We equip and service rehabilitation clinics, and build our own therapy machines for them.
We need a robotic gait trainer for people who can't yet walk unaided: it bears part of their weight and leads both feet through each step on two driven footplates.

1. We will build 40 machines a year.
2. Patients weigh up to 150 kg. At push-off all of it may stand on the ball of one foot.
3. It trains level walking and stairs, up and down, with a free path for each foot: steps of 550 mm at 60 a minute on the level, 300 mm of foot lift, and 30° of tilt, toes up or down, at any height.
4. The body support raises the patient by 600 mm out of a wheelchair, and holds 2,000 N. While walking it moves the body 40 mm up and down and 40 mm to each side from the middle.
5. Wheelchairs up to 700 mm wide come in from behind, with an attendant. Whatever they roll on carries 2,500 N.
6. The therapist reaches the patient's legs from the front and both sides.
7. Handrails adjust from 750 to 1,150 mm above the soles, and from 550 to 850 mm clear width. The front one takes 750 N.
8. The base stands within 4.5 m by 1.4 m, under a 3.2 m ceiling. Rails and screens may overhang it.
9. Upper floors limit the machine to 900 kg.
10. Supply is 230 V, single phase, on a 16 A circuit, with 3,000 W at most. IEC 60601-1 applies.
11. The patient can stop every movement. A caught foot comes free by itself. Staff can lower the patient in a power failure.
12. Control gear is serviced from above, with the machine in place.

**Design reasoning**

**Moving a foot**

A fixed crank path can't serve both level ground and stairs, so each foot gets three servo axes: travel, lift and pitch.

At 60 steps a minute a swing lasts about 0.8 s. Covering 550 mm smoothly in that time peaks at π/2 × 0.55/0.8 = 1.1 m/s. I consider a ball screw for travel. With a 25 mm lead it would turn at 2,600 rpm, but a 25 mm screw 2 m long whirls at about 800. A toothed belt has no such limit. A 1.5 kW servo, a 10:1 gearbox and a 32-tooth pulley of 10 mm pitch give 320 mm a turn, so 1.6 m/s at 3,000 rpm, and 890 N. The swing peaks at 4.2 m/s², which asks about 350 N for an estimated 82 kg of machine and human leg.

For lift, the obvious choice is an upright screw on the carriage. It needs 300 mm of stroke and about 100 mm for nut and bearings, on a carriage whose top is at 140 mm. That makes 540 mm, about 140 mm above the lowered sole, right beside the ankle where the therapist's hands work.

So the lift lies down. Two carriages share each pair of size 25 rails. The rear one carries the hinge of a 780 mm arm, the front one two 350 mm rods that push the arm up. A 25 × 5 ball screw between the rails draws the carriages together. The arm swings from about 8° to 37° between limit switches, which is 370 mm at the foot.

The low end is the hard one. There a degree of arm moves the carriages only 5.7 mm, or 324 mm a radian. With 150 kg on the ball of a tilted foot, 917 mm from the hinge, the screw sees 1,472 N × 917/324 = 4.2 kN, and the leg's own weight adds about 0.5 kN. A 4.77 N m servo gives 4.77 × 2π/0.005 = 6.0 kN, or 5.4 kN after losses.

For pitch, the ball of the foot is 110 mm ahead of the axle and 93 mm above it. The lever is at most 144 mm at any tilt, so 212 N m. A 400 W servo through 100:1 and a 2:1 belt stage gives 220 N m. The gearbox sees 106 of its 130 N m, and the belt 212/0.056 = 3.8 of its 4.7 kN.

The foot stands 142 mm inboard of the arm, which keeps the arm outside the patient's leg. The axle therefore overhangs. At the edge of its 25 mm bearing seat the patient gives 168 N m and the belt 114 N m. With the arm at its steepest the two act 52° apart, so they make 254 N m, or 166 MPa. The 1 mm fillet there about doubles it, which calls for 42CrMo4, not mild steel; fatigue, with the belt's preload, has to be worked out.

The sole rests on four conical pins, and three 80 N magnets hold it down. It comes away at 240 N of straight pull, and two sensors then stop the drives. Load cells under toe and heel report each step.

**Chair in, patient up**

A portal with front posts would stand where the therapist works. I put both posts at the rear and let them lean forward over the patient. The hook hangs 730 mm behind the front edge, inside the levelling feet, so the load can't tip the machine. The handrails hang from the gantry on two lifting columns, which leaves the floor beside the patient free.

The chair climbs a ramp and a platform, which also houses the control gear, then crosses a folding bridge over the parked legs. The bridge's front wheels run on the top edges of the clear side guards, so it needs no legs of its own among the tracks. I estimate that a guard buckles at 3.1 kN against 1.3 kN from a wheel, but a sideways push of 120 to 230 N on an unloaded edge could move it from under a plain wheel. So the wheels are turned from acetal with two flanges, 14 mm deep, which straddle the edge with 1 mm of play on each side. The bridge's pole steps over the right wheel's flanges, about 5 mm above them and 3 mm beside them. Folded, it latches to the post. An inductive switch blocks the servos while it is down, but leaves the hoist live to lift the patient.

The hoist is a worm-geared belt winch. On the full drum 150 kg asks 1,472 N × 38 mm = 56 of its 80 N m. Letting the winch follow every step would wear it and be slow, at 54 mm/s. Instead a crank-mounted roller draws a bight in the belt and moves the hook 53 mm each way. It needs 2 × 1,472 N × 35 mm = 103 of 140 N m. Two ropes at the hips give the sway.

**Forty a year**

That number pays for programs and jigs, not injection moulds or castings. Posts, deck and platform are laser-cut steel, bent where needed and welded. The base is sawn tube and bar. Welding pulls it out of true, so the seats of the guide beams are milled in one plane afterwards.

Carriages, forks and arms are milled from 6061. Each arm's three bearing bores run straight through and are finished in one clamping, which keeps the axes parallel. Loose spacers replace shoulders, which would have to be bored from both sides.

The arm covers are vacuum-formed ABS in four shapes, 40 of each a year. They get 3° of draft and edge radii of 22 and 42 mm, so that the sheet can draw. Motors, gearboxes, rails, screws, columns, winch motor, harness and bindings are bought.

**Wires, assembly and service**

Two drag chains on each side feed the lift motor and the arm. A conduit loops from arm to foot. Roof cables run inside the posts. A medical isolating transformer feeds the drives, the 24 V supply and the monitor.

The stop buttons under both side rails cut all eleven motors, and the brakes close. A guarded key on the pendant lowers the patient straight from the battery, past the contactors and controller.

The base is welded and milled first. Each guide is built on the bench with its carriages and screw, and lowered in. Then come travel drives, control trays, deck, arms, feet, posts, roof and columns, and last the platform, guards, bridge and harness. The hatch in the platform opens 940 × 455 mm. Each side's drive tray lifts out through it, and after it the travel drive.

**Check against the brief**

- Patient of 150 kg on one foot: met by the lift and pitch drives, at the worst height and tilt. Lift takes 4.7 of 5.4 kN. Pitch is the tight one, with 212 of 220 N m, and 260 at its peak. Arm, hinge and guides are to be proof-tested.
- Steps: met, with 790 mm between travel switches and 1.6 m/s. With the foot at its highest, it reaches only 195 mm ahead of the hook.
- Foot lift and tilt: met, 370 mm and more than 30° each way even at the lowest position.
- Body support: met for 700 mm of hoist, 53 mm up and down and 51 mm of sway. At 2,000 N the winch gives 76 of 80 N m and the crank 140 of 140. Hook and harness, rated for 200 kg or 1,962 N, miss it: stronger ones must be bought, and the whole proof-tested.
- Wheelchair: missed for one attendant, who can't push 170 kg up the ramp alone. Width is met, with 768 mm between the narrowest outer kerbs. The ramp takes 2,500 N × 1.2 m/4 = 750 N m at 59 MPa, and yields at about 160. Platform, hatch and bridge are to be proof-tested.
- Therapist's reach: met. The guards end at 390 mm, below the lowered soles at about 400, the feet are 465 mm in from each side, and the front is open.
- Handrails: height and width met, about 700 to 1,200 mm high and 505 to 925 mm clear beside the patient. The stop buttons, 345 mm ahead of the hook, stand 102 mm further in on each side. Between them 721 mm at most is clear, so 850 is missed there: they must move to the outside of the side tubes. Much beyond 850 mm the front bar must be re-centred in its clamps. With 750 N straight down at one clamp, a column sees 452 of its 500 N m. Pushed level at mid-bar, with the columns right down, it gives each 375 N × 1.525 m = 572 N m: missed. Stronger columns are needed; then the whole frame is to be tested.
- Space: met, 4,070 × 1,245 mm at the base and 2,895 mm high.
- Mass: missed. I estimate 1,028 kg, 14% over, of which 813 kg stands still. The posts and base are where to save. Posts and platform must change to aluminium and the base to thinner tube, to shed at least 128 kg and what the chair winch and the stronger columns add; the frame's weight and strength have to be worked out anew.
- Supply: all loads at once would take 3,425 VA, or 14.9 A, before the transformer's losses. The controller locks hoist and columns while the servos walk; without their 23 A at 24 V the loads are 2,873 VA. If the transformer loses more than the other 127, the drives' power must be capped. The 3,000 W limit and IEC 60601-1 are to be tested.
- Stop, foot release and lowering: provided, to be tested on the first machine.
- Service from above: met for the servo drives, through the hatch. Battery, transformer and the rear row of gear reach under its rims, so changing them from above is to be tested.

Three weak spots remain. The ramp rises at 13.5°, so 170 kg of patient and chair needs a push of 390 N, which is work for two; at 1:12 the climb to 430 mm would be over 5 m long. A bought chair winch with a brake, and a stop button in the patient's hand, must draw it up, hold it and let it down while one attendant steers; that adds to the mass. The winch's place, the strap's way over platform and bridge, its supply and its wiring have to be worked out. With the foot up, 353 mm of lift screw stand free behind the nut. A light aluminium stop nut keeps its whirling speed up, yet I estimate 4,750 rpm at the limit switch, and the servo could reach 5,000. The drive is therefore limited to 80% of the whirling speed, 3,800 rpm, which slows high steps by about a quarter at most. As the whirling speed is an estimate, that needs a test. And the release force is one setting for all patients. What the weakest leg bears has to be worked out, and magnets chosen to suit.

The model that follows doesn't have the chair winch, the stronger hook, harness and columns, the moved stop buttons or the lighter frame yet. The frame must be in before the machine stands on an upper floor, and all the rest before any patient uses it.

design.py (build123d, millimetres) builds the pieces and their assembly, and ends with product, the parts list, where each made piece names the folder of its shop programs. Its other words: bodies: what moves as one, the first standing still; joins: how the copies of a body hold; joints: a tree, each at 0 in the pose drawn; stops: copies that meet at the end of a range; loops: pins that close a linkage; couples: gears, screws, belts and cables; springs: their two ends; cables: drawn only; order: each copy with the way it comes from, and how far; show: about six seconds of the product at work; slings: cloth or cord fast to two bodies; carries: the load of its use; yearly: how many are made in a year; spec: the ratings, loads, sizes and flows of such a product; drives: what moves each axis; tools: tool points with their payload. Part 1 of 7:

FILE: design.py
"""End-effector gait trainer: two three-axis footplates, a body-weight support and hanging handrails."""

import functools
from collections import defaultdict
from contextlib import contextmanager
from math import acos, asin, atan2, ceil, cos, degrees, dist, hypot, pi, radians, sin, sqrt

from build123d import *


# The patient faces -y. "Left" is the patient's left, +x. "Out" is measured outward from a track's centre line.
SIDES = {"left": 1, "right": -1}

# ---- Base
HALF_W, BASE_L, DECK, SKIN = 620, 2860, 150, 2
SKIRT_Z = 6
FOOT_H, BAR_W, BAR_T = 13, 100, 15
BAR_TOP = FOOT_H + BAR_T
BAR_YS = (200, 800, 1450, 2050, 2350, 2650)
SILL, SILL_WALL = 120, 4
SILL_X, FRAME_TOP = HALF_W - SKIN - SILL / 2, DECK - SKIN
FRAME_Y = (SKIN, BASE_L - 3)
END_TUBE = (40, 60, 4)
END_Z = FRAME_TOP - END_TUBE[1] / 2
SKIRT_SCREWS = [(y, z) for y in (30, 2830) for z in (45, 131)]
SKIRT_SLOT, SKIRT_HOLE = 9, 11  # the rear screws' slots and the holes under the guard holders take up the long pitches
STRIP_SCREWS = [(a * 100, FRAME_Y[0] + END_TUBE[0] / 2) for a in (1, -1)]
LEVEL_X, LEVEL_YS, LEVEL_STUD, LEVEL_NUT_T = 596, (90, 1000, 1900, 2760), (-10, 30), 6  # a spanner reaches the feet with the skirts off
TRACK_X, TRACK_HALF, TRACK_TOP, TRACK_OPEN, TRACK_Y, TRACK_BEND = 297, 155, 162, 125, (100, 2200), 4
SLOT_HALF, LEDGE_HALF, LEDGE_T, LEDGE_Y = 132, 118, 3, (110, 2260)
BLIND_HALF, BLIND_Z, BLIND_T, BLIND_BAR_Y, BLIND_SCREW_X = 130, 154, 1.5, 58, 75
ROLL_R, ROLL_STAND, ROLL_EAR, REAR_ROLL_Y = 30, 32.5, 147, 2305
GUARD_X, GUARD_T, GUARD_Y, GUARD_Z, GUARD_R, EDGING_W = 535, 15, (114, 2195), (158, 381), 180, 20
GUARD_TOP, GUARD_FOOT = 390, (820, 1020)
HOLDER_YS, HOLDER_L, HOLDER_TIP, HOLDER_W, HOLDER_H = (195, 1565, 2140), 56, 42, 30, 58
HOLDER_PITCH, HOLDER_SCREW_Z = 15, 24
HOLDER_SCREW_YS = [y + b * HOLDER_PITCH for y in HOLDER_YS for b in (1, -1)]

# ---- Linear guides, all
GUIDE_Y, GUIDE_HALF, GUIDE_IN, GUIDE_FLOOR, GUIDE_TOP, GUIDE_BOLT_X = (150, 2170), 92, 62, 33, 80, 53
GUIDE_SEAT, SEAT_HALF, SHOULDER_H = BAR_TOP - 2, GUIDE_HALF + 2, 3.5  # the seats are milled in one plane on the welded frame
RAIL_X, RAIL_Y, RAIL_W, RAIL_H = 75, (155, 2165), 23, 22  # size 25 profile rail, ISO 12090
RAIL_HOLES = [170 + 60 * k for k in range(34)]
RUNNER_Y, RUNNER_L, RUNNER_W, RUNNER_H, RUNNER_PITCH = 55, 84, 48, 40, 35
CAR_Z, CAR_T, CAR_HALF = GUIDE_TOP + RUNNER_H, 20, 100
CAR_TOP = CAR_Z + CAR_T
RUNNERS = [(a * RAIL_X, b * RUNNER_Y) for a in (1, -1) for b in (1, -1)]
RUNNER_SCREWS = [(x + a * RUNNER_PITCH / 2, y + b * RUNNER_PITCH / 2) for x, y in RUNNERS for a in (1, -1) for b in (1, -1)]
BELT_OUT, BELT_W, BELT_T, PULLEY_R, PULLEY_Z, IDLER_Y, DRIVE_Y = 140, 50, 2.5, 50, 84, 235, 2500  # AT10, 32 teeth
EAR_OUT, EAR_HALF, EAR_TOP = 182, 80, PULLEY_Z + PULLEY_R
CLAMP_SCREWS, STRIKER_SCREWS = ([(a * 32, b * y) for a in (1, -1) for b in (1, -1)] for y in (60, 20))
BELT_PITCH, GROOVE_W, GROOVE_DEPTH = 10, 7, 2.5
CORD_R = (32 * BELT_PITCH / (2 * pi), PULLEY_R + 3.4)  # the cords' radius on the pulley, and on the idler, where the teeth ride
BELT_L = BELT_PITCH * ceil((2 * (DRIVE_Y - IDLER_Y) + pi * sum(CORD_R)) / BELT_PITCH)
BELT_GROOVES = [(a * BELT_OUT, (k - 7.5) * BELT_PITCH) for a in (1, -1) for k in range(16)]  # eight teeth of each end bear 2900 N
# Each carriage has a drag chain: "out", width, top, the y of its fixed end, and its two straight runs together
CHAINS = {"lift": (-119, 30, CAR_TOP, 860, 680), "pitch": (-158, 36, 143, 1370, 520)}
CHAIN_H, CHAIN_END_Y, CHAIN_TAB, CHAIN_SCREW_Y, TROUGH_HALF, TROUGH_T = 17, -160, 22, 12, 45, 2
CHAIN_BRACKET_T, CHAIN_BRACKET_SCREWS = 4, [(-80, -89), (-50, -89)]
TRAVEL = (1100, 2000)  # the arm hinge's way along the guide, from buffer to buffer
STRIKER_HALF, STRIKER_Z, STRIKER_DOWELS = 40, 85, [(a * 32, 0) for a in (1, -1)]
STRIKER_SLOT = (9, 6.2, 11)  # length, width and depth for the second dowel
STOP_T, STOP_FOOT, STOP_TOP, BUFFER_L, BUFFER_D, BUFFER_AT = 36, 80, 117, 33, 24, (128, 98)
STOP_SCREWS = [(b * 30, z) for b in (1, -1) for z in (50, 70)]
WARNING = 55  # a limit switch opens so far before its buffer; from full speed the drive stops in 37
SWITCH_OUT, SWITCH_Z, SWITCH_H, SWITCH_BRACKET_T = 125, 73, 10, 3
SWITCH_SCREWS, SWITCH_BRACKET_SCREWS = [(SWITCH_OUT, b * 12) for b in (1, -1)], [(b * 12, 56) for b in (1, -1)]
DRIVE_FACE, MOUNT_T, DRIVE_BOLT_Y = 94, 16, 150
IDLER_BOLTS, IDLER_LIP, LIP_DROP = [(a * 20, -73) for a in (1, -1)], (-112, -98), 17
IDLER_SLACK, IDLER_TAKE_UP = 4, 8  # the belt is taut 1 forward of the place drawn
SCREW_Z, SCREW_D, SCREW_LEAD = 77, 25, 5
MOTOR_PLATE_Y, THRUST_Y, MOUNT_Z, MOUNT_HALF = (-62, -42), (20, 50), 39, 42
NUT_FRONT, NUT_REAR, NUT_FLANGE_Y, NUT_PCD, CAP_PCD = -32, 35, -20, 51, 54
LIFT_BUFFERS = {"Upper lift buffer": (39, 30, SCREW_D + 1), "Lower lift buffer": (60, 20, SCREW_D + 3)}  # outside, length and bore
STOP_D, STOP_L, STOP_THREAD, STOP_HUB, STOP_WEB, STOP_RIM = 60, 20, (20, 1.5), 29, 7, 2
LIFT_WARNING = 10  # a limit switch opens so far before its buffer, which takes what the drive has not braked by then
LIFT_SWITCH_YS = (NUT_FRONT - LIFT_BUFFERS["Upper lift buffer"][1] - LIFT_WARNING, NUT_REAR + LIFT_BUFFERS["Lower lift buffer"][1] + LIFT_WARNING)
SHAFT_NUT_L, SHAFT_NUT_LOCK = 12, 6
MOTOR_PLATE_SCREWS = [(a * 18, -51) for a in (1, -1)]
THRUST_SCREWS, THRUST_FOOT = [(a * 32, y) for a in (1, -1) for y in (35, 2)], (-8, 21)
THRUST_DOWELS, NUT_BLOCK_DOWELS = ([(a * 17, y) for a in (1, -1)] for y in (12, 0))
NUT_BLOCK_SCREWS = [(a * 33, b * 10) for a in (1, -1) for b in (1, -1)]
FORK_SCREWS = [(a * 16, b * 32) for a in (1, -1) for b in (1, -1)]
TOP_DOWELS = [(0, b * 32) for b in (1, -1)]  # under the hinge fork and the rod block
ROD_BLOCK_SCREWS = [(a * 17, b * 31) for a in (1, -1) for b in (1, -1)]

# ---- Legs. On an arm, -y runs from the hinge to the foot axle.
HINGE_Z, ROD_Z, ARM_L, ARM_W, ROD_L, ROD_T = 205, 174, 780, 56, 350, 10
ROD_AT = (-385, 80)
LIFT = (368, 691)  # distance between the carriages from buffer to buffer, 400 of height at the foot
TOE_CLEAR = 18  # the arm's slope from which the foot can pitch right down
POSE = {"left": dict(hinge=1233, arm=14, pitch=11), "right": dict(hinge=1849, arm=9, pitch=-8)}
FORK_FLOOR, LUG_T, ROD_BLOCK_HALF, ROD_BLOCK_TOP, ROD_BLOCK_SUNK, RING_T = 158, 18, 42, 201, 3, 2
FLANGE_BUSHES, FLANGE_ROOM = {20: (24, 27, ROD_T), 25: (32, 35, LUG_T)}, 0.6  # barrel, flange and length, and the room behind the flange
PITCH_MOTOR, PITCH_PLATE_T, PITCH_PULLEY_OUT, PITCH_R = (-249, 25), 10, (-71, -45), (27.3, 55.3)  # 8M, 22 and 44 teeth
AXLE_SEAT, AXLE_HUB, AXLE_BOSS, AXLE_FILLET = 35, (31, 74), 42, 1  # the pulley's seat and its hub's ends, and the thick stretch from there to the cradle
# Each hub of the arm: bearing, centre, the way to its set screw, and its outside radius
ARM_HUBS = {"hinge": ("7205", (0, 0), (1, 0), 35), "axle": ("7205", (-ARM_L, 0), (-1, 0), 38), "rod": ("6004", ROD_AT, (0, 1), 32)}
SPACER_GROOVE, ARM_CLAMP_HOLES = (6.1, 1.5), [(-45, -20), (-435, 62), (-725, 0)]
PITCH_PLATE_SCREWS = [(PITCH_MOTOR[0] + a * 62, PITCH_MOTOR[1] + b * 18) for a in (1, -1) for b in (1, -1)]
COVER = [(-ARM_L, 0, 70), (-10, 15, 55), (-385, 75, 60)]  # the circles that the cover's outline runs round
COVER_DEPTH, COVER_EDGE, COVER_T, COVER_DRAFT, SEAM = {"inner": 79, "outer": 165}, {"inner": 22, "outer": 42}, 2.8, 3, 1
COVER_POSTS, GLAND_AT, BAND_W = [(-690, 0), (-158, 38), (-330, 72)], (-110, 34), 18
GLAND_PLATE_T, ELBOW_R, ELBOW_OUT, ELBOW_STUD, ELBOW_RISE = 1.5, 20, (32, 24), 10, 35
CONDUIT_D, SPARE_Y = 18, -162  # the cable slides in its conduit, and its spare length for the pitch lies in a loop under the cover
CONDUIT_WAY = [((-154, -636, -52), (-0.25, 1, -0.35)), ((-168, -540, -62), (0, 1, 0.08)), ((-150, -380, -10), (0.16, 1, 0.55)), ((-118, -205, 78), (0.14, 1, 0))]  # points and headings of the loop that hangs beside the cover
BELT_GUARD_POSTS, BELT_GUARD_STAND, BELT_GUARD_T = [(-600, 50), (-322, -22)], 14, 1.5
ROD_NOTCH, FORK_NOTCH, NOTCH_HALF = (-745, -315), (-75, 18), 54  # the rod block enters the notch while the lower buffer gives
COVER_NOTCHES = {half: [(ROD_NOTCH, (-90, -20), x), ((FORK_NOTCH[0], 60), (-90, FORK_NOTCH[1]), NOTCH_HALF)] for half, x in (("inner", 43), ("outer", NOTCH_HALF))}
FOOT_X, CRADLE_W, CELL_YS, CELL_D, CELL_Z = 155, 64, (-140, 90), 44, (-4, 32)
CRADLE_T, CRADLE_END, CRADLE_END_R = 10, 24, 23  # its thickness under a cell, and its length beyond
OVERLOAD_GAP = 0.2
SOLE_Y, SOLE_HALF, SOLE_T, BOX_TOP, BOX_WALL, BOX_ROOF = (-185, 135), 53, 5, 72, 11, 6
BOX_SCREWS = [(a * 47.5, y) for a in (1, -1) for y in (-110, 60)]
MAGNET_YS, MAGNET_H, RELEASE_T, RELEASE_SENSORS = (-125, -25, 80), 16, 5, {"heel sensor": (26, 28), "toe sensor": (-26, -70)}
REST_PINS, REST_D, REST_CONE, REST_SHANK = [(a * 47, y) for a in (1, -1) for y in (-148, 98)], 12, 7, (6, 10)
BOX_LIP, BOX_SEAM, CRADLE_GLAND_Y = 2, 1.5, 44
HUB_BOSS, HUB_SLIT, HUB_SCREWS = (22, -38), 5, [(a * 20, -29) for a in (1, -1)]
WEB_SECTIONS = [(-182, 38, 62), (-150, 50, 86), (-110, 56, 108), (-70, 58, 122), (-38, 58, 128)]  # the binding's web: y, half width and height
BINDING_T, INSTEP_Y, HEEL_STRAP_Z = 3, (-78, -50), (40, 72)
BINDING_SCREWS = [(a * 28, y) for a in (1, -1) for y in (-85, 40)]
FOOT_BOARD, FOOT_BOARD_Y, BOARD_T, BOARD_RIM, BOARD_HOLE, BOARD_R, SPACER_H = (60, 90), -25, 1.6, 4.5, 3.2, 2, 6
FOOT_PLUGS = {"trunk": (0, 39), "toe": (-16, -31), "heel": (-16, 31), "heel sensor": (18, 31), "toe sensor": (18, -31)}

# ---- Gantry
POST_X, POST_T, POST_FOOT_T, POST_Y, SEAM_Z = (500, HALF_W), 2.5, 12, 2200, 1305
POST_Z = FRAME_TOP + POST_FOOT_T
POST_MID = sum(POST_X) / 2
POST_FRONT = [(POST_Y, SEAM_Z), (1660, 2385), (1010, 2670)]
POST_BACK = [(FRAME_Y[1], SEAM_Z), (1880, 2620), (1010, 2795)]
PAD_X, PAD_H, PAD_Y, PAD_BOLT_YS = (468, 498), 40, (2215, 2815), (2235, 2420, 2610, 2795)
BEAM, BEAM_WALL, BEAM_Z, BEAM_Y, TOP_TUBE_Y = 80, 5, 2750, 930, (677, 1000)
BEAM_TOP = BEAM_Z + BEAM / 2
REAR_BEAM, END_PLATE_T = (1530, 2664), 8
FRONT_BEAM_SCREWS = [(a * 52, z) for a in (1, -1) for z in (20, -20)]
REAR_BEAM_SCREWS = [(a * 52, z) for a in (1, -1) for z in (-4, -28)]
BOX_WINDOW, ROOF_WINDOW, SPARE_ENTRY = (2530, 235), (1330, 2684), (2330, 200)
ROOF = [(970, 2760), (970, 2718), (1400, 2622), (1580, 2622)]
ROOF_SCREW_XS, HOOD_Y, HOOD_TOP, HOOD_HALF, HOOD_T = (-400, -130, 130, 400), (1085, 1625), 2892, 490, 2
COLUMN_X, COLUMN_Y, COLUMN_TOP, COLUMN_STROKE = 570, 765, 2700, (-300, 200)  # the side rails from 700 to 1200 above the soles
STAGES = [(116, 130, 2005), (106, 120, 1655), (96, 110, 1375)]  # width, depth and lower end of each stage
COLUMN_BOLTS = [(a * 67, b * 75) for a in (1, -1) for b in (1, -1)]
COLUMN_FOOT_SCREWS = [(a * 34, b * 41) for a in (1, -1) for b in (1, -1)]

# ---- Body support
LIFT_Y, WEB_W, WEB_T, ROLLER_R, ROLLER_Z, HEAD_T, HEAD_Y = 730, 50, 4, 27, 2838, 12, (733, 968)
HEAD_NOTCH_Y = 800  # the belt leans back by 45 degrees before it meets an edge
HOIST_RANGE = (-100, 600)  # belt paid out, from limit switch to limit switch
WORM_AT, WORM_END = (14, -45), 205
TOP_ROLLER_Y = LIFT_Y + ROLLER_R + WEB_T / 2
HEAD_SCREWS = [(a * 50, BEAM_Y + b * 20) for a in (1, -1) for b in (1, -1)]
ROLLER_BLOCK_SCREWS = [(56, b * 13) for b in (1, -1)]
CHEEK_X, FIXED_ROLLER_YS, CRANK_AT, CRANK_R, DRUM_AT, DRUM_R = 74, (1120, 1250), (1150, 2752), 35, (1390, 2775), 30
CHEEK_EAR, HOOD_SCREW_YS = 22, (1170, 1285)
LOAD_TURN, LOAD_FLAT, PIN_KEEPER, PIN_KEEPER_SCREWS = 120, 11, (18, 50), [(20, b * 16) for b in (1, -1)]  # the load pin's flat faces away from the belt's pull
CRANK_TIE, CRANK_SWING, BELT_PIN, BELT_POCKET = -29, 50, -24, (8, 9, 26.5)
ROPE_Y, ROPE_D, SWAY_AT, SWAY_R, SHEAVE_STAND = 870, 6, (-168, 2835), 55, 20
SHEAVES = {"upper": (483, 2752, 25), "lower": (512, 1526, 16)}  # x, z and the rope's radius
SHEAVE_TURN, KEEPER_TURNS = 25, (-80, -10)  # the lower sheave is turned toward the hip, and two pins keep the rope in it
SWAY_SCREWS, ROPE_PITCH, ROPE_HOLE_TURN = [(a * 44, 45) for a in (1, -1)], 6.4, 12
STOP_BAR_Z, SWIVEL_Z, SPREADER_Z, SPREADER_DROOP, SLEEVE_HALF, HIP_Z = 2620, 2488, 2443, 17, 75, 1505
HIP_RING_X, HIP_RING_Y, ROPE_END_X = 196, 35, 305
TORSO, TORSO_R, PAD_T, STRAP_T, STRAP_W, RISER_W = (176, 120), 100, 14, 4, 40, 26  # the harness: half width and depth inside its pad, and its webbing
PAD_SIDE = [(-150, 1470), (-150, 1790), (-96, 1790, 16), (-52, 1684, 50), (52, 1684, 50), (96, 1790, 16), (150, 1790), (150, 1548), (112, 1548, 12), (64, 1470, 50)]
PAD_FRONT = [(112, 1795), (88, 1745, 30), (88, 1500, 45), (150, 1465)]  # its edge on each side of the chest
CHEST_BELT_ZS, CHEST_BUCKLE_X, RISER_FOOT, RISER_BEND, ADJUSTER_ZS = (1718, 1644), 44, (128, 113, 1760), (160, 100, 1915), (1960, 1816)
LEG_STRAP = [(150, -90, 1520), (146, -92, 1385), (106, -102, 1310), (52, -78, 1250), (28, 0, 1226), (48, 78, 1262), (108, 108, 1400), (112, 120, 1580)]
LEG_BUCKLE_Z, PAD_BUCKLE = 1428, (132, 1528)
TUBE_D = 35  # rails, front bar and spreader
SPREADER_ARM = (45, 110, 108)  # straight, bend radius, straight
HOOK_D, HOOK_WIRE, DISC_T = 14, (16, 24, 28), 8  # 1000 N in the bend give 55 MPa at the disc

# ---- Handrails
ARM_TUBE, ARM_Z, ARM_END_X, ARM_GAP = (30, 60, 2), 1318, 778, 70
HAND_X, HAND_Z, HAND_Y, SIDE_TUBE_Y, RAIL_BLOCK_YS = 378, 1436, (214, 1200), (347, 1160), (380, 1115)
BAR_AT, BAR_HALF = (243, 1475), 542
COLUMN_FOOT_T, COLUMN_FOOT_HALF, CLAMP_PLATE_T, CLAMP_GUIDES = 18, 75, 10, [(46, 20), (-46, -20)]
LOCK_SCREWS = [(a * 67, -50) for a in (1, -1)]
BRACE_HOLES = [(y, ARM_Z + b * 18) for y in (660, 755, 850) for b in (1, -1)]
STOP_BOX_AT, STOP_BOX_HOLES = (385, 1332), [(a * 17, 0) for a in (1, -1)]
SHEAVE_POST_SCREWS, SHEAVE_POST_T = (-24, -2), 10
CLIP_SCREW, CLIP_TURN, CLIP_L, CLIP_T, CLIP_Y, COIL_R, COIL_WIRE, COIL_PITCH = (617, 696), 25, 38, 3, 480, 9.5, 7, 22
GRAB_X, GRAB_START, GRAB_SLOPE, GRAB_L, GRAB_BLOCKS = 412, (2090, 1392), 8, 980, (130, 725)
POLE_X, POLE_W, POLE_T, POLE_RISE, POLE_FACE = -584, 26, 8, 80, 73  # its top stands so far over the bridge's top bar, and so far before the fold

# ---- Platform, ramps and console
PLATFORM, PLATFORM_T, PLATFORM_HALF, RIB = [(2268, 430), (BASE_L, 288)], 3, 497, 30
HATCH_HALF, HATCH_Y, HATCH_LAP, RIB_YS, SIDE_T, SIDE_H = 470, (-545, -90), 20, (-240, -395), 5, 45
STRUT_FOOT, STRUT_PIN, STRUT_EYE = (2205, 330), (260, -10), 12
ENTRY_LAP, ENTRY_HALF, ENTRY_T, ENTRY_SCREW_XS = 60, 440, 5, (-300, 0, 300)
ENTRY_RIB, ENTRY_RIB_YS, MAT_T, GASKET_T, GASKET_GAP = (40, 40, 3), (120, 420, 720, 1000), 2, 2, 1.6
FOLD_AT, BRIDGE_AT, LEAF_LEAN = (2245, 1068), (2248, 420), 13.5
LEAF_HALF, LEAF_BAR_T, LEAF_TUBE, TREAD_W, TREAD_T = 393, 8, 30, 50, 2.5
WHEEL_R, LANE_X, LANE_L, MIDDLE_L, KERB, REAR_LEAF_W = 24, 192, 715, 620, 20, 40
WHEEL_RIM, WHEEL_GAP, WHEEL_W, WHEEL_SHANK = 14, 22, 29, 30  # the flanges' depth and the gap between them, the wheel's width and its screw's shoulder
LANE_LIP = (20, 14)  # run and drop
LANE_SCREW_XS = {"middle": {4: (-150, -50, 50, 150), 5: (-95, 0, 95)}, "side": {4: (-85, 0, 85), 5: (-45, 45)}}  # M4 bright, M5 black
HANDLE_AT, HANDLE_END, LATCH_PIN = (-5, 64), {"left": 620, "right": -POLE_X - POLE_W / 2}, Vector(565, 2177, 992)
LATCH_HALF, LATCH_NECK, LATCH_Y, LATCH_Z, LATCH_FLAG = 46, 30, (-19, 16), (-20, 19), (8, -46)  # the block, from the plunger's axis; its flag's front and lower end
LATCH_STROKE, LATCH_SLOT, TONGUE_HALF, KEEPER_T = 10, (13, -12, 15), 11, 5  # the slot's width, floor and half height
STAY_D, STAY_RISE, STAY_SPACER, STAY_SOCKET = 6, 38, 16, 20
MONITOR_MOUNT, KEYBOARD_MOUNT, PENDANT_MOUNT = (2450, 1640), (2480, 1150), (2110, 1730)
MONITOR_STAY, ARM_STAND, MONITOR_ELBOW, KEYBOARD_ELBOW, KEYBOARD_LEVELS = 85, 45, (750, 2590), (805, 2330), (1156, 1201)
KNUCKLE_D, KNUCKLE_H, LINK_W, PIVOT_D, PIVOT_CAP, PIVOT_LUG = 42, 40, 28, 14, (34, 3), (9, 15, 10, 5)  # the stop lug's radii, half angle and height
SWINGS = {"monitor": {"shoulder": (-30, 35), "elbow": (-18, 100), "swivel": (-35, 60)}, "keyboard": {"shoulder": (-14, 60), "elbow": (-110, 60), "swivel": (-90, 90)}}
CABLE_CLIPS = [(2316, 1270), (2324, 1400)]
SOCKETS_AT, SOCKET_WINDOW, SOCKET_PLATE, SOCKET_D, PLUG_L = (2400, 1030), (70, 90), (110, 130), 24, 45
SOCKETS = {"Pendant socket": (-17, 20), "Mains socket": (17, -20), "Video socket": (17, 20), "USB socket": (-17, -20)}
MONITOR_AT, MONITOR_TURN, MONITOR_SIZE, KEYBOARD_AT = (950, 2410, 1668), 36, (505, 325), (965, 2400, 1252)
TRAY_T, TRAY_HALF, TRAY_Y = 5, 458, (2272, 2855)
TRAY_TOP = FRAME_TOP + TRAY_T
TRAY_LUG, TRAY_LUGS = (28, 30, 8), [(a * 450, y) for a in (1, -1) for y in (2280, 2702)]
SPINE_TRAY_SCREW, END_TRAY_SCREW = (40, 2285), (0, 2835)
TRAY_SCREWS = [*TRAY_LUGS, SPINE_TRAY_SCREW, END_TRAY_SCREW]
# The control tray is open over each travel drive. A lift-out tray lies on that opening, and its notch passes the leg's cables
TRAY_OPENING = [(TRAY_HALF, 2680), (170, 2680, 10), (170, 2555, 10), (90, 2555, 10), (90, 2342, 10), (TRAY_HALF, 2342)]
DRIVE_TRAY = [(190, 2328, 4), (TRAY_HALF, 2328, 4), (TRAY_HALF, 2694, 4), (156, 2694, 4), (156, 2590, 20), (76, 2510, 20), (76, 2460, 4), (190, 2460, 20)]
DRIVE_TRAY_SCREWS, NOTCH_Y = [(83, 2485), (447, 2335), (430, 2687), (300, 2687)], 2405
TRAY_EARTH = (285, 2740)
CONTROL_BOARD, CONTROL_BOARD_AT, FAN_AT = (90, 130), (-400, 2778), (330, 205)
CONTROL_PLUGS = {"supply": (-38, 42), "fan": (-38, 0), "usb": (0, 30), "relay": (38, 0), "load pin": (38, 38), "left foot": (20, -55), "right foot": (-20, -55)}
# Bought gear of the control box: size, and the middle of each copy on the tray
BOXES = {
    "Servo drive": ((54, 120, 140), sorted((a * (222 + 62 * k), 2425) for a in (1, -1) for k in range(4))),
    "Contactor": ((55, 80, 85), [(262, 2610), (324, 2610)]),
    "Safety relay": ((45, 100, 110), [(390, 2625)]),
    "Braking resistor": ((60, 160, 30), [(195, 2598)]),
    "Industrial PC": ((190, 130, 60), [(-255, 2605)]),
    "Motor controller": ((90, 130, 45), [(-402, 2605)]),
    "Battery": ((185, 75, 105), [(0, 2335)]),
    "Battery isolator": ((55, 80, 70), [(36, 2445)]),
    "Lowering relay": ((55, 80, 70), [(-36, 2445)]),
    "Power supply": ((190, 115, 70), [(-250, 2772)]),
    "Mains filter": ((60, 110, 55), [(185, 2768)]),
    "Inrush limiter": ((45, 90, 65), [(245, 2760)]),
    "Secondary breakers": ((90, 90, 75), [(398, 2760)]),
    "Earth bar": ((40, 80, 20), [(322, 2755)]),
}
TRANSFORMER, TRANSFORMER_AT, TRANSFORMER_WELL = (280, 120), (0, 2660), 10

# ---- Standard parts
CAP_HEAD = {3: (5.5, 3), 4: (7, 4), 5: (8.5, 5), 6: (10, 6), 8: (13, 8), 10: (16, 10), 12: (18, 12)}  # ISO 4762
BUTTON_HEAD = {4: (7.6, 2.2), 5: (9.5, 2.75), 6: (10.5, 3.3), 8: (14, 4.4)}  # ISO 7380
HEX_HEAD = {6: (10, 4), 8: (13, 5.3), 10: (16, 6.4)}  # ISO 4017
CLEAR = {3: 3.4, 4: 4.5, 5: 5.5, 6: 6.6, 8: 9, 10: 11, 12: 13.5}
PITCH = {3: 0.5, 4: 0.7, 5: 0.8, 6: 1, 8: 1.25, 10: 1.5, 12: 1.75}
BEARINGS = {"6004": (20, 42, 12, 27), "7205": (25, 52, 15, 33.6), "3203": (17, 40, 17.5, 25)}  # bore, outside, width, inner ring
BUSHES, CLINCH_HOLE = {4: (7, 8), 6: (14, 12), 8: (14, 16), 12: (20, 20)}, 5.4  # weld-in threaded bushes: outside, length
GROMMETS = {"Grommet": (10, 4.4, POST_T), "Cord grommet": (12, 7.4, BEAM_WALL), "Heel grommet": (20, 14.4, POST_T), "Post grommet": (90, 84, POST_T), "Roof grommet": (56, 50, POST_T)}  # hole, bore, wall
KEYS = {14: (5, 2), 22: (6, 2.5), 25: (8, 3), 35: (10, 3)}  # DIN 6885: width, and how far the key stands out of the shaft
# Servo flanges to IEC 60072: square, pilot, bolt circle, screw, shaft, shaft length
FLANGES = {60: (60, 50, 70, 5, 14, 30), 80: (80, 70, 90, 5, 19, 35), 100: (100, 95, 115, 8, 19, 40)}
SERVOS = {"Pitch servo": (60, 120), "Lift servo": (80, 190), "Body servo": (80, 150), "Travel servo": (100, 185)}  # flange, length
# Planetary gearboxes: square, length, pilot, bolt circle, screw, shaft, shaft length, motor flange
GEARBOXES = {"Sway gearbox": (60, 66, 40, 52, 5, 14, 38, 60), "Pitch gearbox": (80, 158, 60, 80, 6, 22, 44, 60),
             "Travel gearbox": (90, 110, 80, 100, 6, 22, 56, 100), "Body gearbox": (90, 130, 80, 100, 6, 22, 56, 80)}
ANGLE_INPUT = (-62, 0, -118)  # where the motor stands on the right-angle pitch gearbox
SUN_D, LEAD_IN, EDGE_BREAK, TIGHT = 8, 0.5, 0.3, 0.02  # TIGHT: interference of a press fit

STEEL, SHEET, STAINLESS, ALU = "mild steel S235", "steel DC01", "stainless steel 304", "aluminium 6061-T6"
WHITE, BLACK_COAT, BRIGHT, ANODISED, BLACK = "#f2f3f5 paint", "black paint", "stainless steel", "aluminium", "black plastic"
X, Y, Z = Vector(1, 0, 0), Vector(0, 1, 0), Vector(0, 0, 1)
CUT = Mode.SUBTRACT
SIDE, FRONT, PLAN = Plane.YZ, Plane.XZ, Plane.XY  # sketches in (y, z) along +x, in (x, z) along -y, in (x, y) along +z


# ======================================================================== Features

def at(point, z=Z, x=None):
    """A place with its z along a direction."""
    z = Vector(z)
    return Plane(Vector(point), x_dir=x or (Y if abs(z.X) > 0.9 else X - z * (z.dot(X) / z.dot(z))), z_dir=z).location


def block(x, y, z, mode=Mode.ADD):
    with Locations((sum(x) / 2, sum(y) / 2, sum(z) / 2)):
        Box(abs(x[1] - x[0]), abs(y[1] - y[0]), abs(z[1] - z[0]), mode=mode)


def both(half):
    return -half, half


def rod(d, spots, way, length, mode=Mode.ADD):
    with Locations(*[at(p, way) for p in spots]):
        Cylinder(d / 2, length, align=(Align.CENTER, Align.CENTER, Align.MIN), mode=mode)


def holes(d, spots, way, depth):
    rod(d, spots, way, depth, CUT)


def countersinks(d, top, spots, way):
    with Locations(*[at(p, way) for p in spots]):
        Cone(top / 2, d / 2, (top - d) / 2, align=(Align.CENTER, Align.CENTER, Align.MIN), mode=CUT)


def seats(d, spots, way, depth):
    """Reamed or bored holes with a lead-in."""
    holes(d, spots, way, depth)
    countersinks(d, d + 2 * LEAD_IN, spots, way)


def counterbores(m, spots, way, depth, sunk=None):
    holes(CLEAR[m], spots, way, depth)
    holes(CAP_HEAD[m][0] + 1, spots, way, sunk or m + 0.5)


def flat_heads(m, spots, way, depth):
    holes(CLEAR[m], spots, way, depth)
    countersinks(CLEAR[m], 2.24 * m, spots, way)


def slab(sketch, plane, a, b, mode=Mode.ADD):
    extrude(plane.offset(min(a, b)) * sketch, amount=abs(b - a), dir=plane.z_dir, mode=mode)


def outline(points):
    """A polygon; a third number rounds that corner."""
    with BuildSketch() as s:
        Polygon(*[p[:2] for p in points], align=None)
        for r in {p[2] for p in points if len(p) > 2}:
            fillet([s.vertices().sort_by_distance((*p[:2], 0))[0] for p in points if p[2:] == (r,)], r)
    return s.sketch


def rect(x, y, r=0):
    return outline([(a, b, r) if r else (a, b) for a, b in ((x[0], y[0]), (x[1], y[0]), (x[1], y[1]), (x[0], y[1]))])


def slots(spots, length, width, angle=0):
    with BuildSketch() as s:
        with Locations(*spots):
            SlotOverall(length, width, rotation=angle)
    return s.sketch


def hexagon(across):
    with BuildSketch() as s:
        RegularPolygon(across / 2, 6, major_radius=False)
    return s.sketch


def hull(circles, grow=0):
    """The outline of a belt laid anticlockwise round circles (x, y, r)."""
    circles = [(x, y, r + grow) for x, y, r in circles]
    pairs = list(zip(circles, circles[1:] + circles[:1]))
    turns = [atan2(b[1] - a[1], b[0] - a[0]) - acos((a[2] - b[2]) / dist(a[:2], b[:2])) for a, b in pairs]
    on = lambda c, t: (c[0] + c[2] * cos(t), c[1] + c[2] * sin(t))
    with BuildSketch() as s:
        with BuildLine():
            for (a, b), t, u in zip(pairs, turns, turns[1:] + turns[:1]):
                Line(on(a, t), on(b, t))
                ThreePointArc(on(b, t), on(b, t + (u - t) % (2 * pi) / 2), on(b, u))
        make_face()
    return s.sketch


def folded(points, t, r=None):
    """The section of a bent sheet that lies to the left of the line through the points."""
    r, ways = r or t, [(Vector(b) - Vector(a)).normalized() for a, b in zip(points, points[1:])]
    near, far = [], []
    for p, a, b in zip(points, ways[:1] + ways, ways + ways[-1:]):
        q, turn = Vector(p) + Z.cross(a + b) * (t / (1 + a.dot(b))), a.cross(b).Z
        radii = [(), ()] if abs(turn) < 1e-6 else [(r + t,), (r,)][:: 1 if turn > 0 else -1]
        near.append((*p, *radii[0]))
        far.append((q.X, q.Y, *radii[1]))
    return outline(near + far[::-1])


def turned(points, mode=Mode.ADD):
    """Revolves a profile of (radius, z) about z."""
    revolve(FRONT * outline(points), Axis.Z, mode=mode)


def bush(bore, outside, z0, z1, edge=0):
    a, b = bore / 2, outside / 2
    turned([(a, z0), (b - edge, z0), (b, z0 + edge), (b, z1 - edge), (b - edge, z1), (a, z1)] if edge else [(a, z0), (b, z0), (b, z1), (a, z1)])


def box_tube(w, h, wall, plane, a, b):
    slab(rect(both(w / 2), both(h / 2), 2 * wall), plane, a, b)
    slab(rect(both(w / 2 - wall), both(h / 2 - wall), wall), plane, a, b, CUT)


def keyway(d, plane, a, b):
    w, proud = KEYS[d]
    slab(rect((0, d / 2 + proud + 0.3), both(w / 2)), plane, a, b, CUT)


def four(pcd, z=0):
    return [(a * pcd / sqrt(8), b * pcd / sqrt(8), z) for a in (1, -1) for b in (1, -1)]


def corners(size, rim):
    return [(a * (size[0] / 2 - rim), b * (size[1] / 2 - rim)) for a in (1, -1) for b in (1, -1)]


def on_z(spots, z):
    return [(p[0], p[1], z) for p in spots]


def on_x(spots, x, centre=(0, 0)):
    return [(x, centre[0] + p[0], centre[1] + p[1]) for p in spots]


def on_y(spots, y, centre=(0, 0)):
    return [(centre[0] + p[0], y, centre[1] + p[1]) for p in spots]


def other_hand(part):
    with BuildPart() as p:
        add(part)
        mirror(about=Plane.YZ, mode=Mode.REPLACE)
    return p.part


PIECES = {}


def made(name, material, finish, **more):
    """Lists a piece that the shop makes."""
    PIECES[name] = dict(folder=name.lower().replace(" ", "_"), material=material, finish=finish, **more)
    return functools.cache


def bought(name, what, finish="zinc steel", grams=None, **more):
    """Lists a piece that is bought."""
    PIECES[name] = dict(bought=what, finish=finish, **({"grams": grams} if grams else {}), **more)
    return functools.cache


def tapped(d, spots, way, depth, pitch=None, male=False):
    return [{"male": male, "d": d, "pitch": pitch or PITCH[d], "from": tuple(p), "to": tuple(Vector(p) + way * depth)} for p in spots]


def stud(d, z0, z1, pitch=None):
    return tapped(d, [(0, 0, z0)], Z, z1 - z0, pitch, male=True)


def linkage(arm):
    """The rod's slope and the distance between the carriages, at a slope of the arm."""
    pin = Vector(*ROD_AT).rotate(Axis.Z, -arm)
    slope = asin((HINGE_Z + pin.Y - ROD_Z) / ROD_L)
    return degrees(slope), ROD_L * cos(slope) - pin.X


for pose in POSE.values():
    pose["rod"], pose["gap"] = linkage(pose["arm"])


# ======================================================================== Standard parts

@functools.cache
def make_screw(standard, m, length):
    with BuildPart() as p:
        tip = min(0.12 * m, 0.6)
        turned([(0, 0), (m / 2, 0), (m / 2, tip - length), (m / 2 - tip, -length), (0, -length)])
        if standard == "ISO4762":
            d, h = CAP_HEAD[m]
            turned([(0, 0), (d / 2, 0), (d / 2, 0.9 * h), (d / 2 - 0.1 * h, h), (0, h)])
            slab(hexagon(0.8 * m), PLAN, 0.45 * h, h, CUT)
        elif standard == "ISO7380":
            d, h = BUTTON_HEAD[m]
            turned([(0, 0), (d / 2, 0), (d / 2, 0.15 * h), (0.45 * d, 0.4 * h), (0.38 * m, h), (0, h)])
            slab(hexagon(0.6 * m), PLAN, 0.35 * h, h, CUT)
        elif standard == "ISO4026":
            slab(hexagon(0.5 * m), PLAN, -0.39 * m, 0, CUT)
        elif standard == "ISO4017":
            slab(hexagon(HEX_HEAD[m][0]), PLAN, 0, HEX_HEAD[m][1])
        else:
            turned([(0, 0), (1.12 * m, 0), (m / 2, -0.62 * m), (0, -0.62 * m)])
            slab(hexagon(0.6 * m), PLAN, -0.44 * m, 0, CUT)
    return p.part


@bought("Lock nut", "ISO7040 M8")
def make_lock_nut():
    with BuildPart() as p:
        slab(hexagon(13), PLAN, 0, 6.8)
        bush(8, 12, 6.8, 9.2)
        holes(8, [(0, 0, 0)], Z, 7)
    return p.part


def plain_nut(m, across, height):
    with BuildPart() as p:
        slab(hexagon(across), PLAN, 0, height)
        holes(m, [(0, 0, 0)], Z, height)
    return p.part


@bought("Foot nut", "ISO4035 M12")
def make_foot_nut():
    return plain_nut(12, 18, LEVEL_NUT_T)


@bought("Stop bar nut", "ISO4032 M6")
def make_stop_bar_nut():
    return plain_nut(6, 10, 5.2)


@bought("Thin nut", "ISO4035 M8")
def make_thin_nut():
    return plain_nut(8, 13, 4)


@bought("Clinch nut", "CLINCH M4")
def make_clinch_nut():  # the serrated collar and the groove that the sheet flows into are left off
    with BuildPart() as p:
        turned([(2, -0.9), (CLINCH_HOLE / 2, -0.9), (CLINCH_HOLE / 2, 0), (3.95, 0), (3.95, 2), (2, 2)])
    return p.part


for m, (outside, length) in BUSHES.items():
    bought(f"Weld bush M{m}", f"weld-in threaded bush M{m}, {outside} x {length}", BRIGHT, material=STAINLESS, threads=tapped(m, [(0, 0, 0)], -Z, length))


@functools.cache
def make_weld_bush(m):
    with BuildPart() as p:
        bush(m, BUSHES[m][0], -BUSHES[m][1], 0)
    return p.part


def dowel(d, length):
    with BuildPart() as p:
        bush(0, d, 0, length, 0.1 * d)
    return p.part


@bought("Dowel", "ISO2338 6x20")
def make_dowel():
    return dowel(6, 20)


@bought("Diamond pin", "diamond locating pin, 6 m6 x 10 shank and 6 g6 x 10 head, hardened", "steel")
def make_diamond_pin():
    """Its head is relieved along x, toward the round dowel of its pair, so that the pitch of the two holes may stray."""
    with BuildPart() as p:
        bush(0, 6, -10, 10, 0.6)
        for a in (1, -1):
            slab(outline([(a * 0.7, 3.1), (a * 2.3, 0), (a * 0.7, -3.1), (a * 4, -3.1), (a * 4, 3.1)]), PLAN, 0, 10, CUT)
    return p.part


@bought("Keeper pin", "ISO2338 6x40")
def make_keeper_pin():
    return dowel(6, 40)


@bought("Belt pin", "ISO2338 8x70")
def make_belt_pin():
    return dowel(8, 70)


@bought("Board spacer", "hex spacer M3 x 6, male and female", "brass", threads=stud(3, -3, 0) + tapped(3, [(0, 0, SPACER_H)], -Z, 5.5))
def make_board_spacer():
    with BuildPart() as p:
        slab(hexagon(5.5), PLAN, 0, SPACER_H)
        rod(3, [(0, 0, 0)], -Z, 3)
        holes(3, [(0, 0, SPACER_H)], -Z, 5.5)
    return p.part


@bought("Mains gland", "cable gland M16x1.5 with cord grip for 5 to 10 mm, polyamide", BLACK, 12, material="PA6", threads=stud(16, -9, 0, 1.5))
def make_mains_gland():
    with BuildPart() as p:
        slab(hexagon(20), PLAN, 0, 4)
        turned([(0, -9), (8, -9), (8, 6), (10.5, 6), (10.5, 19), (8, 24), (0, 24)])
        holes(10, [(0, 0, -9)], Z, 33)
    return p.part


@bought("Elbow gland", "swept 90 degree swivel conduit gland M16x1.5, polyamide", BLACK, 22, material="PA6", threads=stud(16, -ELBOW_STUD, 0, 1.5))
def make_elbow_gland():
    x, z = ELBOW_OUT
    with BuildPart() as p:
        with BuildSketch(PLAN.offset(z - ELBOW_R)):
            Circle(10.5)
            Circle(6.25, mode=CUT)
        revolve(axis=Axis((ELBOW_R, 0, z - ELBOW_R), Y), revolution_arc=90)
        rod(21, [(ELBOW_R, 0, z)], X, x - ELBOW_R)
        slab(hexagon(22), PLAN, 0, z - ELBOW_R)
        rod(16, [(0, 0, 0)], -Z, ELBOW_STUD)
        holes(12.5, [(0, 0, -ELBOW_STUD)], Z, ELBOW_STUD + z - ELBOW_R)
        holes(12.5, [(ELBOW_R, 0, z)], X, x - ELBOW_R)
    return p.part


@bought("Weld nut", "hexagon weld nut M16x1.5", "steel", material=STEEL, threads=tapped(16, [(0, 0, 0)], Z, 8, 1.5))
def make_weld_nut():
    with BuildPart() as p:
        slab(hexagon(24), PLAN, 0, 8)
        holes(16, [(0, 0, 0)], Z, 8)
    return p.part


@bought("Blind plug", "screw plug M16x1.5, polyamide", "white plastic", material="PA6", threads=stud(16, -9, 0, 1.5))
def make_blind_plug():
    with BuildPart() as p:
        bush(0, 20, 0, 3, 1)
        rod(16, [(0, 0, 0)], -Z, 9)
        block(both(1), both(10), (1.5, 3), CUT)
    return p.part


for name, (hole, bore, wall) in GROMMETS.items():
    bought(name, f"rubber grommet for a {hole} mm hole in {wall} mm, bore {bore:.0f}", "black rubber", material="rubber EPDM")


@functools.cache
def make_grommet(name):
    r, b, wall = GROMMETS[name][0] / 2, GROMMETS[name][1] / 2, GROMMETS[name][2]
    with BuildPart() as p:
        turned([(b, 2), (r + 1, 2), (r + 2, 0), (r, 0), (r, -wall), (r + 0.8, -wall), (r - 0.5, -wall - 3.5), (b, -wall - 3.5)])
    return p.part

@bought("Gland nut", "gland lock nut M16x1.5, polyamide", BLACK, 2, material="PA6", threads=tapped(16, [(0, 0, 0)], Z, 5, 1.5))
def make_gland_nut():
    with BuildPart() as p:
        slab(hexagon(22), PLAN, 0, 5)
        holes(16, [(0, 0, 0)], Z, 5)
    return p.part


for size, what in (
    ("6004", "BEARING 6004"),
    ("7205", "angular contact ball bearing 7205-B-2RS, 25 x 52 x 15, universally matchable, light preload"),  # back to back
    ("3203", "double-row angular contact ball bearing 3203-2RS, 17 x 40 x 17.5"),
):
    for ring in ("inner", "outer"):
        bought(f"Bearing {size} {ring} ring", what, "steel")


@functools.cache
def make_bearing(size, ring):
    bore, outside, width, split = BEARINGS[size]
    with BuildPart() as p:
        bush(bore, split, 0, width) if ring == "inner" else bush(split + 0.4, outside, 0, width, 0.3)
        if (size, ring) == ("7205", "inner"):
            for z, way in ((0, Z), (width, -Z)):
                countersinks(bore, bore + 2 * AXLE_FILLET, [(0, 0, z)], way)
    return p.part


for name, what, grams in (
    ("Pitch servo", "AC servo motor 230 V 400 W, 1.27 N m, 3000 rpm (6000 at most), 60 mm flange, with brake and absolute encoder", 1700),
    ("Lift servo", "AC servo motor 230 V 1500 W, 4.77 N m, 3000 rpm (5000 at most), 80 mm flange, with brake and absolute encoder", 4900),
    ("Body servo", "AC servo motor 230 V 750 W, 2.39 N m, 3000 rpm, 80 mm flange, with brake and absolute encoder", 3200),
    ("Travel servo", "AC servo motor 230 V 1500 W, 4.77 N m, 3000 rpm, 100 mm flange, with brake and absolute encoder", 6000),
):
    bought(name, what, "black paint", round(0.8 * grams))
    bought(name + " rotor", what, "steel", round(0.2 * grams))


@functools.cache
def make_servo(name):
    """The flange face is z = 0 and the shaft points along +z. The socket is in the encoder's cap; the lift servo's is angled."""
    square, pilot, pcd, m, shaft, _ = FLANGES[SERVOS[name][0]]
    length = SERVOS[name][1]
    with BuildPart() as p:
        slab(rect(both(square / 2), both(square / 2), 4), PLAN, 28 - length, 0)
        slab(rect(both(square / 2 - 4), both(square / 2 - 4), 14), PLAN, -length, 28 - length)
        rod(pilot, [(0, 0, 0)], Z, 3)
        holes(CAP_HEAD[m][0] + 5, four(pcd, -8), -Z, length)
        holes(CLEAR[m], four(pcd), -Z, 8)
        holes(shaft + 0.1, [(0, 0, 3)], -Z, length - 25)
        holes(square - 22, [(0, 0, -20)], -Z, length - 70)
        if name == "Lift servo":
            block((square / 2 - 5, square / 2 + 22), both(12), (1 - length, 27 - length))
        else:
            holes(18, [(square / 2 - 4, 0, 14 - length)], -X, 8)
    return p.part


@functools.cache
def make_rotor(name):
    square, *_, shaft, proud = FLANGES[SERVOS[name][0]]
    length = SERVOS[name][1]
    with BuildPart() as p:
        bush(0, shaft, 29 - length, proud, LEAD_IN)
        bush(0, square - 23, 50.5 - length, -20.5)
    return p.part


def motor_place(box):
    """The motor's flange face, in the gearbox's frame."""
    return at(ANGLE_INPUT, X, -Z) if box == "Pitch gearbox" else Pos(0, 0, -GEARBOXES[box][1])


for name, what, grams in (
    ("Sway gearbox", "planetary gearbox size 60, 40:1, 50 N m, 3 kN on the shaft, with clamp hub", 1100),
    ("Pitch gearbox", "right-angle planetary gearbox size 80, 100:1, 130 N m (210 at most), 5 kN on the shaft, with clamp hub", 4400),
    ("Travel gearbox", "planetary gearbox size 90, 10:1, 100 N m, 6 kN on the shaft, with clamp hub", 3600),
    ("Body gearbox", "planetary gearbox size 90, 70:1, 140 N m, 6 kN on the shaft, with clamp hub", 4300),
):
    _, _, _, pcd, m, _, proud, flange = GEARBOXES[name]
    seat, (_, _, motor_pcd, motor_m, *_) = Plane(motor_place(name)), FLANGES[flange]
    bought(name, what, ANODISED, round(0.85 * grams), threads=tapped(m, four(pcd), -Z, 14) + tapped(motor_m, map(seat.from_local_coords, four(motor_pcd)), seat.z_dir, 14))
    bought(name + " input", what, "steel")
    bought(name + " output", what, "steel", **({"threads": tapped(5, [(0, 0, proud)], -Z, 16)} if name == "Sway gearbox" else {}))


def input_reach(name):
    """From the motor's flange face to the output shaft."""
    return -ANGLE_INPUT[0] - SUN_D / 2 if name == "Pitch gearbox" else GEARBOXES[name][1] - 24


@functools.cache
def make_gearbox(name):
    square, length, pilot, pcd, m, shaft, _, flange = GEARBOXES[name]
    face, (_, motor_pilot, motor_pcd, motor_m, motor_shaft, _) = Plane(motor_place(name)), FLANGES[flange]
    with BuildPart() as p:
        slab(rect(both(square / 2), both(square / 2), 8), PLAN, -18, 0)
        rod(square - 2, [(0, 0, -18)], -Z, length - 38)
        slab(rect(both(flange / 2), both(flange / 2), 4), face, 0, 24 if name == "Pitch gearbox" else 20)
        rod(pilot, [(0, 0, 0)], Z, 3)
        if name == "Pitch gearbox":  # the bevel stage
            slab(rect(both(square / 2), both(square / 2), 8), PLAN, -length, square - length)
            holes(shaft + 6.1, [(0, 0, -10)], -Z, -ANGLE_INPUT[2])
        holes(m, four(pcd), -Z, 14)
        holes(motor_m, map(face.from_local_coords, four(motor_pcd)), face.z_dir, 14)
        holes(motor_pilot, [face.origin], face.z_dir, 4)
        holes(motor_shaft + 12.1, [face.origin], face.z_dir, input_reach(name) + (0 if name == "Pitch gearbox" else 14))
        holes(shaft + 0.1, [(0, 0, 3)], -Z, 13)
    return p.part


@functools.cache
def make_gearbox_input(name):
    """Its origin is in the motor's flange face."""
    end, (*_, shaft, proud) = input_reach(name) - 0.2, FLANGES[GEARBOXES[name][7]]
    with BuildPart() as p:
        bush(0, shaft + 12, 6, end)
        if name != "Pitch gearbox":
            rod(SUN_D, [(0, 0, end)], Z, 10)
        holes(shaft, [(0, 0, 6)], Z, proud - 4)
        block((0, shaft), both(0.6), (6, 22), CUT)
    return p.part


def keyed_shaft(d, proud):
    bush(0, d, -24, proud, LEAD_IN)
    bush(0, d + 6, -24, -10.2)
    block((0, d / 2 + KEYS[d][1]), both(KEYS[d][0] / 2), (max(proud - 38, 13), proud - 2))


@functools.cache
def make_gearbox_output(name):
    with BuildPart() as p:
        keyed_shaft(*GEARBOXES[name][5:7])
        if name == "Pitch gearbox":
            rod(SUN_D, [(0, 0, -24)], -Z, -ANGLE_INPUT[2] - 20)
        else:
            holes(SUN_D + 0.1, [(0, 0, -24)], Z, 10)
        if name == "Sway gearbox":
            holes(5, [(0, 0, GEARBOXES[name][6])], -Z, 16)
    return p.part


def toothed_pulley(r, teeth, width, bore, flange):  # its taper bush is drawn as part of it
    """A timing pulley from z = 0 with a keyed bore."""
    bush(bore, 2 * r, 0, width)
    with PolarLocations(r, teeth):
        with Locations((0, 0, width / 2)):
            Box(5, 0.5 * 2 * pi * r / teeth, width - 4, mode=CUT)
    for z in (0, width - 2):
        bush(2 * r - 1, 2 * (r + flange), z, z + 2)
    keyway(bore, PLAN, 0, width)


# ======================================================================== Base frame and deck

def make_sill():
    with BuildPart() as p:
        box_tube(SILL, SILL, SILL_WALL, FRONT, -FRAME_Y[1], -FRAME_Y[0])
        holes(4, on_x(SKIRT_SCREWS, SILL / 2, (0, SILL / 2 - FRAME_TOP)), -X, SILL_WALL)
        holes(BUSHES[6][0], [(GUARD_X - SILL_X, y, SILL / 2) for y in HOLDER_SCREW_YS], -Z, SILL_WALL)
        holes(BUSHES[12][0], [(LEVEL_X - SILL_X, y, -SILL / 2) for y in LEVEL_YS], Z, SILL_WALL)
    return p.part


@made("Left sill", STEEL, WHITE)
def make_left_sill():
    return make_sill()


@made("Right sill", STEEL, WHITE)
def make_right_sill():
    return other_hand(make_sill())


PLATFORM_FOOT_SCREWS = [(a * 35, PLATFORM[0][0] - 18) for a in (1, -1)]
PLATFORM_REAR_SCREWS = [(a * x, END_Z) for a in (1, -1) for x in (100, 400)]
ROLL_Z = BLIND_Z - ROLL_R


@made("Spine", STEEL, WHITE)
def make_spine():
    with BuildPart() as p:
        box_tube(SILL, SILL, SILL_WALL, FRONT, END_TUBE[0] - FRAME_Y[1], -FRAME_Y[0] - END_TUBE[0])
        holes(BUSHES[6][0], on_z(PLATFORM_FOOT_SCREWS, SILL / 2), -Z, SILL_WALL)
        holes(4, on_z([SPINE_TRAY_SCREW], SILL / 2), -Z, SILL_WALL)
        holes(BUSHES[12][0], on_z([TRANSFORMER_AT], SILL / 2), -Z, SILL_WALL)
    return p.part


@made("End tube", STEEL, WHITE)
def make_end_tube():
    """The front tube carries the roller covers on its +y face, the rear one the platform."""
    w, h, wall = END_TUBE
    with BuildPart() as p:
        box_tube(w, h, wall, SIDE, *both(SILL_X - SILL / 2))
        holes(4, [(a * TRACK_X + b * ROLL_EAR, w / 2, ROLL_Z - END_Z) for a in (1, -1) for b in (1, -1)], -Y, wall)
        holes(BUSHES[6][0], on_y(PLATFORM_REAR_SCREWS, w / 2, (0, -END_Z)), -Y, wall)
        holes(4, [(0, END_TRAY_SCREW[1] - FRAME_Y[1] + w / 2, h / 2)] + [(x, 0, h / 2) for x, _ in STRIP_SCREWS], -Z, wall)
    return p.part


@made("Cross bar", STEEL, WHITE)
def make_cross_bar():
    """All six bars have one hole pattern."""
    out = lambda spots: [(a * (TRACK_X + x), y, 0) for a in (1, -1) for x, y in spots]
    with BuildPart() as p:
        block(both(HALF_W - SKIN - 10), both(BAR_W / 2), (0, BAR_T))
        for a in (1, -1):
            block((a * TRACK_X - SEAT_HALF, a * TRACK_X + SEAT_HALF), both(BAR_W / 2), (GUIDE_SEAT - FOOT_H, BAR_T), CUT)
        holes(8, out([(GUIDE_BOLT_X, 0), (-GUIDE_BOLT_X, 0), (DRIVE_FACE + MOUNT_T / 2, 0)] + [(BELT_OUT + x, IDLER_Y - BAR_YS[0] + y) for x, y in IDLER_BOLTS]), Z, BAR_T)
        holes(5, out([(-BELT_OUT, 0)]), Z, BAR_T)
    return p.part


@made("Post pad", STEEL, WHITE)
def make_post_pad():
    with BuildPart() as p:
        block(both((PAD_X[1] - PAD_X[0]) / 2), PAD_Y, (-PAD_H, 0))
        holes(12, [(0, y, 0) for y in PAD_BOLT_YS], -Z, PAD_H)
    return p.part


@made("Tray lug", STEEL, WHITE)
def make_tray_lug():
    """Welded to the post pad, above the travel belt; its origin is under the tray's screw."""
    (w, d, t), root = TRAY_LUG, PAD_X[0] - TRAY_LUGS[0][0]
    with BuildPart() as p:
        slab(outline([(root, -d / 2), (root, d / 2), (root - w, d / 2, 5), (root - w, -d / 2, 5)]), PLAN, -t, 0)
        holes(4, [(0, 0, 0)], -Z, t)
    return p.part


@bought("Levelling foot", "levelling foot 40 mm, M12 x 40, 19 across flats", "zinc steel", 130, threads=stud(12, *LEVEL_STUD))
def make_levelling_foot():
    """Its origin is in the sill's underside."""
    with BuildPart() as p:
        bush(0, 40, -BAR_TOP, 8 - BAR_TOP, 1.5)
        slab(hexagon(19), PLAN, 8 - BAR_TOP, LEVEL_STUD[0])
        bush(0, 12, *LEVEL_STUD)
    return p.part


@made("Left skirt", SHEET, WHITE)
def make_left_skirt():
    with BuildPart() as p:
        slab(folded([(HALF_W, SKIRT_Z), (HALF_W, DECK), (TRACK_X + SLOT_HALF, DECK)], SKIN), FRONT, -BASE_L, -SKIN)
        block((TRACK_X, HALF_W), (POST_Y, BASE_L), (DECK - 2 * SKIN, DECK), CUT)  # the post stands on the sill
        slab(slots([(POST_Y + 1.5, DECK - 4)], 8, 3, 90), SIDE, HALF_W - SKIN, HALF_W, CUT)  # bend relief
        holes(CLEAR[4], on_x(SKIRT_SCREWS[:2], HALF_W), -X, SKIN)
        slab(slots(SKIRT_SCREWS[2:], SKIRT_SLOT, CLEAR[4]), SIDE, HALF_W - SKIN, HALF_W, CUT)
        holes(SKIRT_HOLE, [(GUARD_X, y, DECK) for y in HOLDER_SCREW_YS], -Z, SKIN)
    return p.part


@made("Right skirt", SHEET, WHITE)
def make_right_skirt():
    return other_hand(make_left_skirt())


@made("Centre strip", "structural steel S355", WHITE)
def make_centre_strip():
    with BuildPart() as p:
        block(both(TRACK_X - SLOT_HALF), (SKIN, PLATFORM[0][0] + PLATFORM_T), (0, SKIN))
        holes(CLEAR[6], on_z(PLATFORM_FOOT_SCREWS, 0), Z, SKIN)
        holes(CLEAR[4], on_z(STRIP_SCREWS, 0), Z, SKIN)
    return p.part


@made("Track frame", SHEET, WHITE)
def make_track_frame():
    with BuildPart() as p:
        slab(folded([(TRACK_HALF, 0), (TRACK_HALF, TRACK_TOP - DECK), (-TRACK_HALF, TRACK_TOP - DECK), (-TRACK_HALF, 0)], SKIN, TRACK_BEND), FRONT, -PLATFORM[0][0], -SKIN)
        slab(rect(both(TRACK_OPEN), TRACK_Y, 5), PLAN, 0, TRACK_TOP - DECK, CUT)
    return p.part


@made("Band ledge", STEEL, WHITE)
def make_band_ledge():
    """The edges of the track bands slide on it."""
    with BuildPart() as p:
        block(both((TRACK_HALF - SKIN - LEDGE_HALF) / 2), LEDGE_Y, (0, LEDGE_T))
    return p.part


@made("Front skirt", SHEET, WHITE)
def make_front_skirt():
    a, b = TRACK_X + TRACK_HALF, TRACK_X - TRACK_HALF
    half = [(HALF_W, SKIRT_Z), (HALF_W, DECK, 4), (a, DECK), (a, TRACK_TOP, TRACK_BEND + SKIN), (b, TRACK_TOP, TRACK_BEND + SKIN), (b, DECK)]
    with BuildPart() as p:
        slab(outline(half + [(-q[0], *q[1:]) for q in half[::-1]]), FRONT, -SKIN, 0)
    return p.part


def guard_shape(grow, z0):
    return outline([(GUARD_Y[0] - grow, z0), (GUARD_Y[1], z0), (GUARD_Y[1], GUARD_Z[1] + grow), (GUARD_Y[0] - grow, GUARD_Z[1] + grow, GUARD_R + grow)])


@made("Side guard", "PC", "clear")
def make_side_guard():
    """It is the bridge's rail. With top and foot free to slide it buckles at 3.1 kN; patient and attendant put 1.3 kN on it."""
    (a, b), low = GUARD_FOOT, GUARD_Z[0]
    with BuildPart() as p:
        slab(guard_shape(0, low), SIDE, *both(GUARD_T / 2))
        foot = outline([(a - 40, low + 9), (a - 40, low), (a - 15, low, 10), (a, DECK), (b, DECK), (b + 15, low, 10), (b + 40, low), (b + 40, low + 9)])
        slab(foot, SIDE, *both(GUARD_T / 2))  # stands on the deck under the bridge's wheel
        holes(10.5, [(GUARD_T / 2, y, DECK + HOLDER_SCREW_Z) for y in HOLDER_YS], -X, GUARD_T)  # with room for the sheet to grow
    return p.part


@bought("Guard edging", f"PVC edge trim with steel clip for {GUARD_T} mm panels, 2.2 m", BLACK, 650, material="PVC")
def make_guard_edging():
    crown = GUARD_TOP - GUARD_Z[1]
    with BuildPart() as p:
        slab(guard_shape(crown, GUARD_Z[0]), SIDE, *both(EDGING_W / 2))
        fillet([e for e in p.edges() if abs(e.center().X) > 1 and GUARD_Z[0] + 1 < e.center().Z and e.center().Y < GUARD_Y[1] - 1], 7)
        slab(guard_shape(0, GUARD_Z[0]), SIDE, *both(GUARD_T / 2), CUT)
        slab(guard_shape(-6, GUARD_Z[0]), SIDE, *both(EDGING_W / 2), CUT)
    return p.part
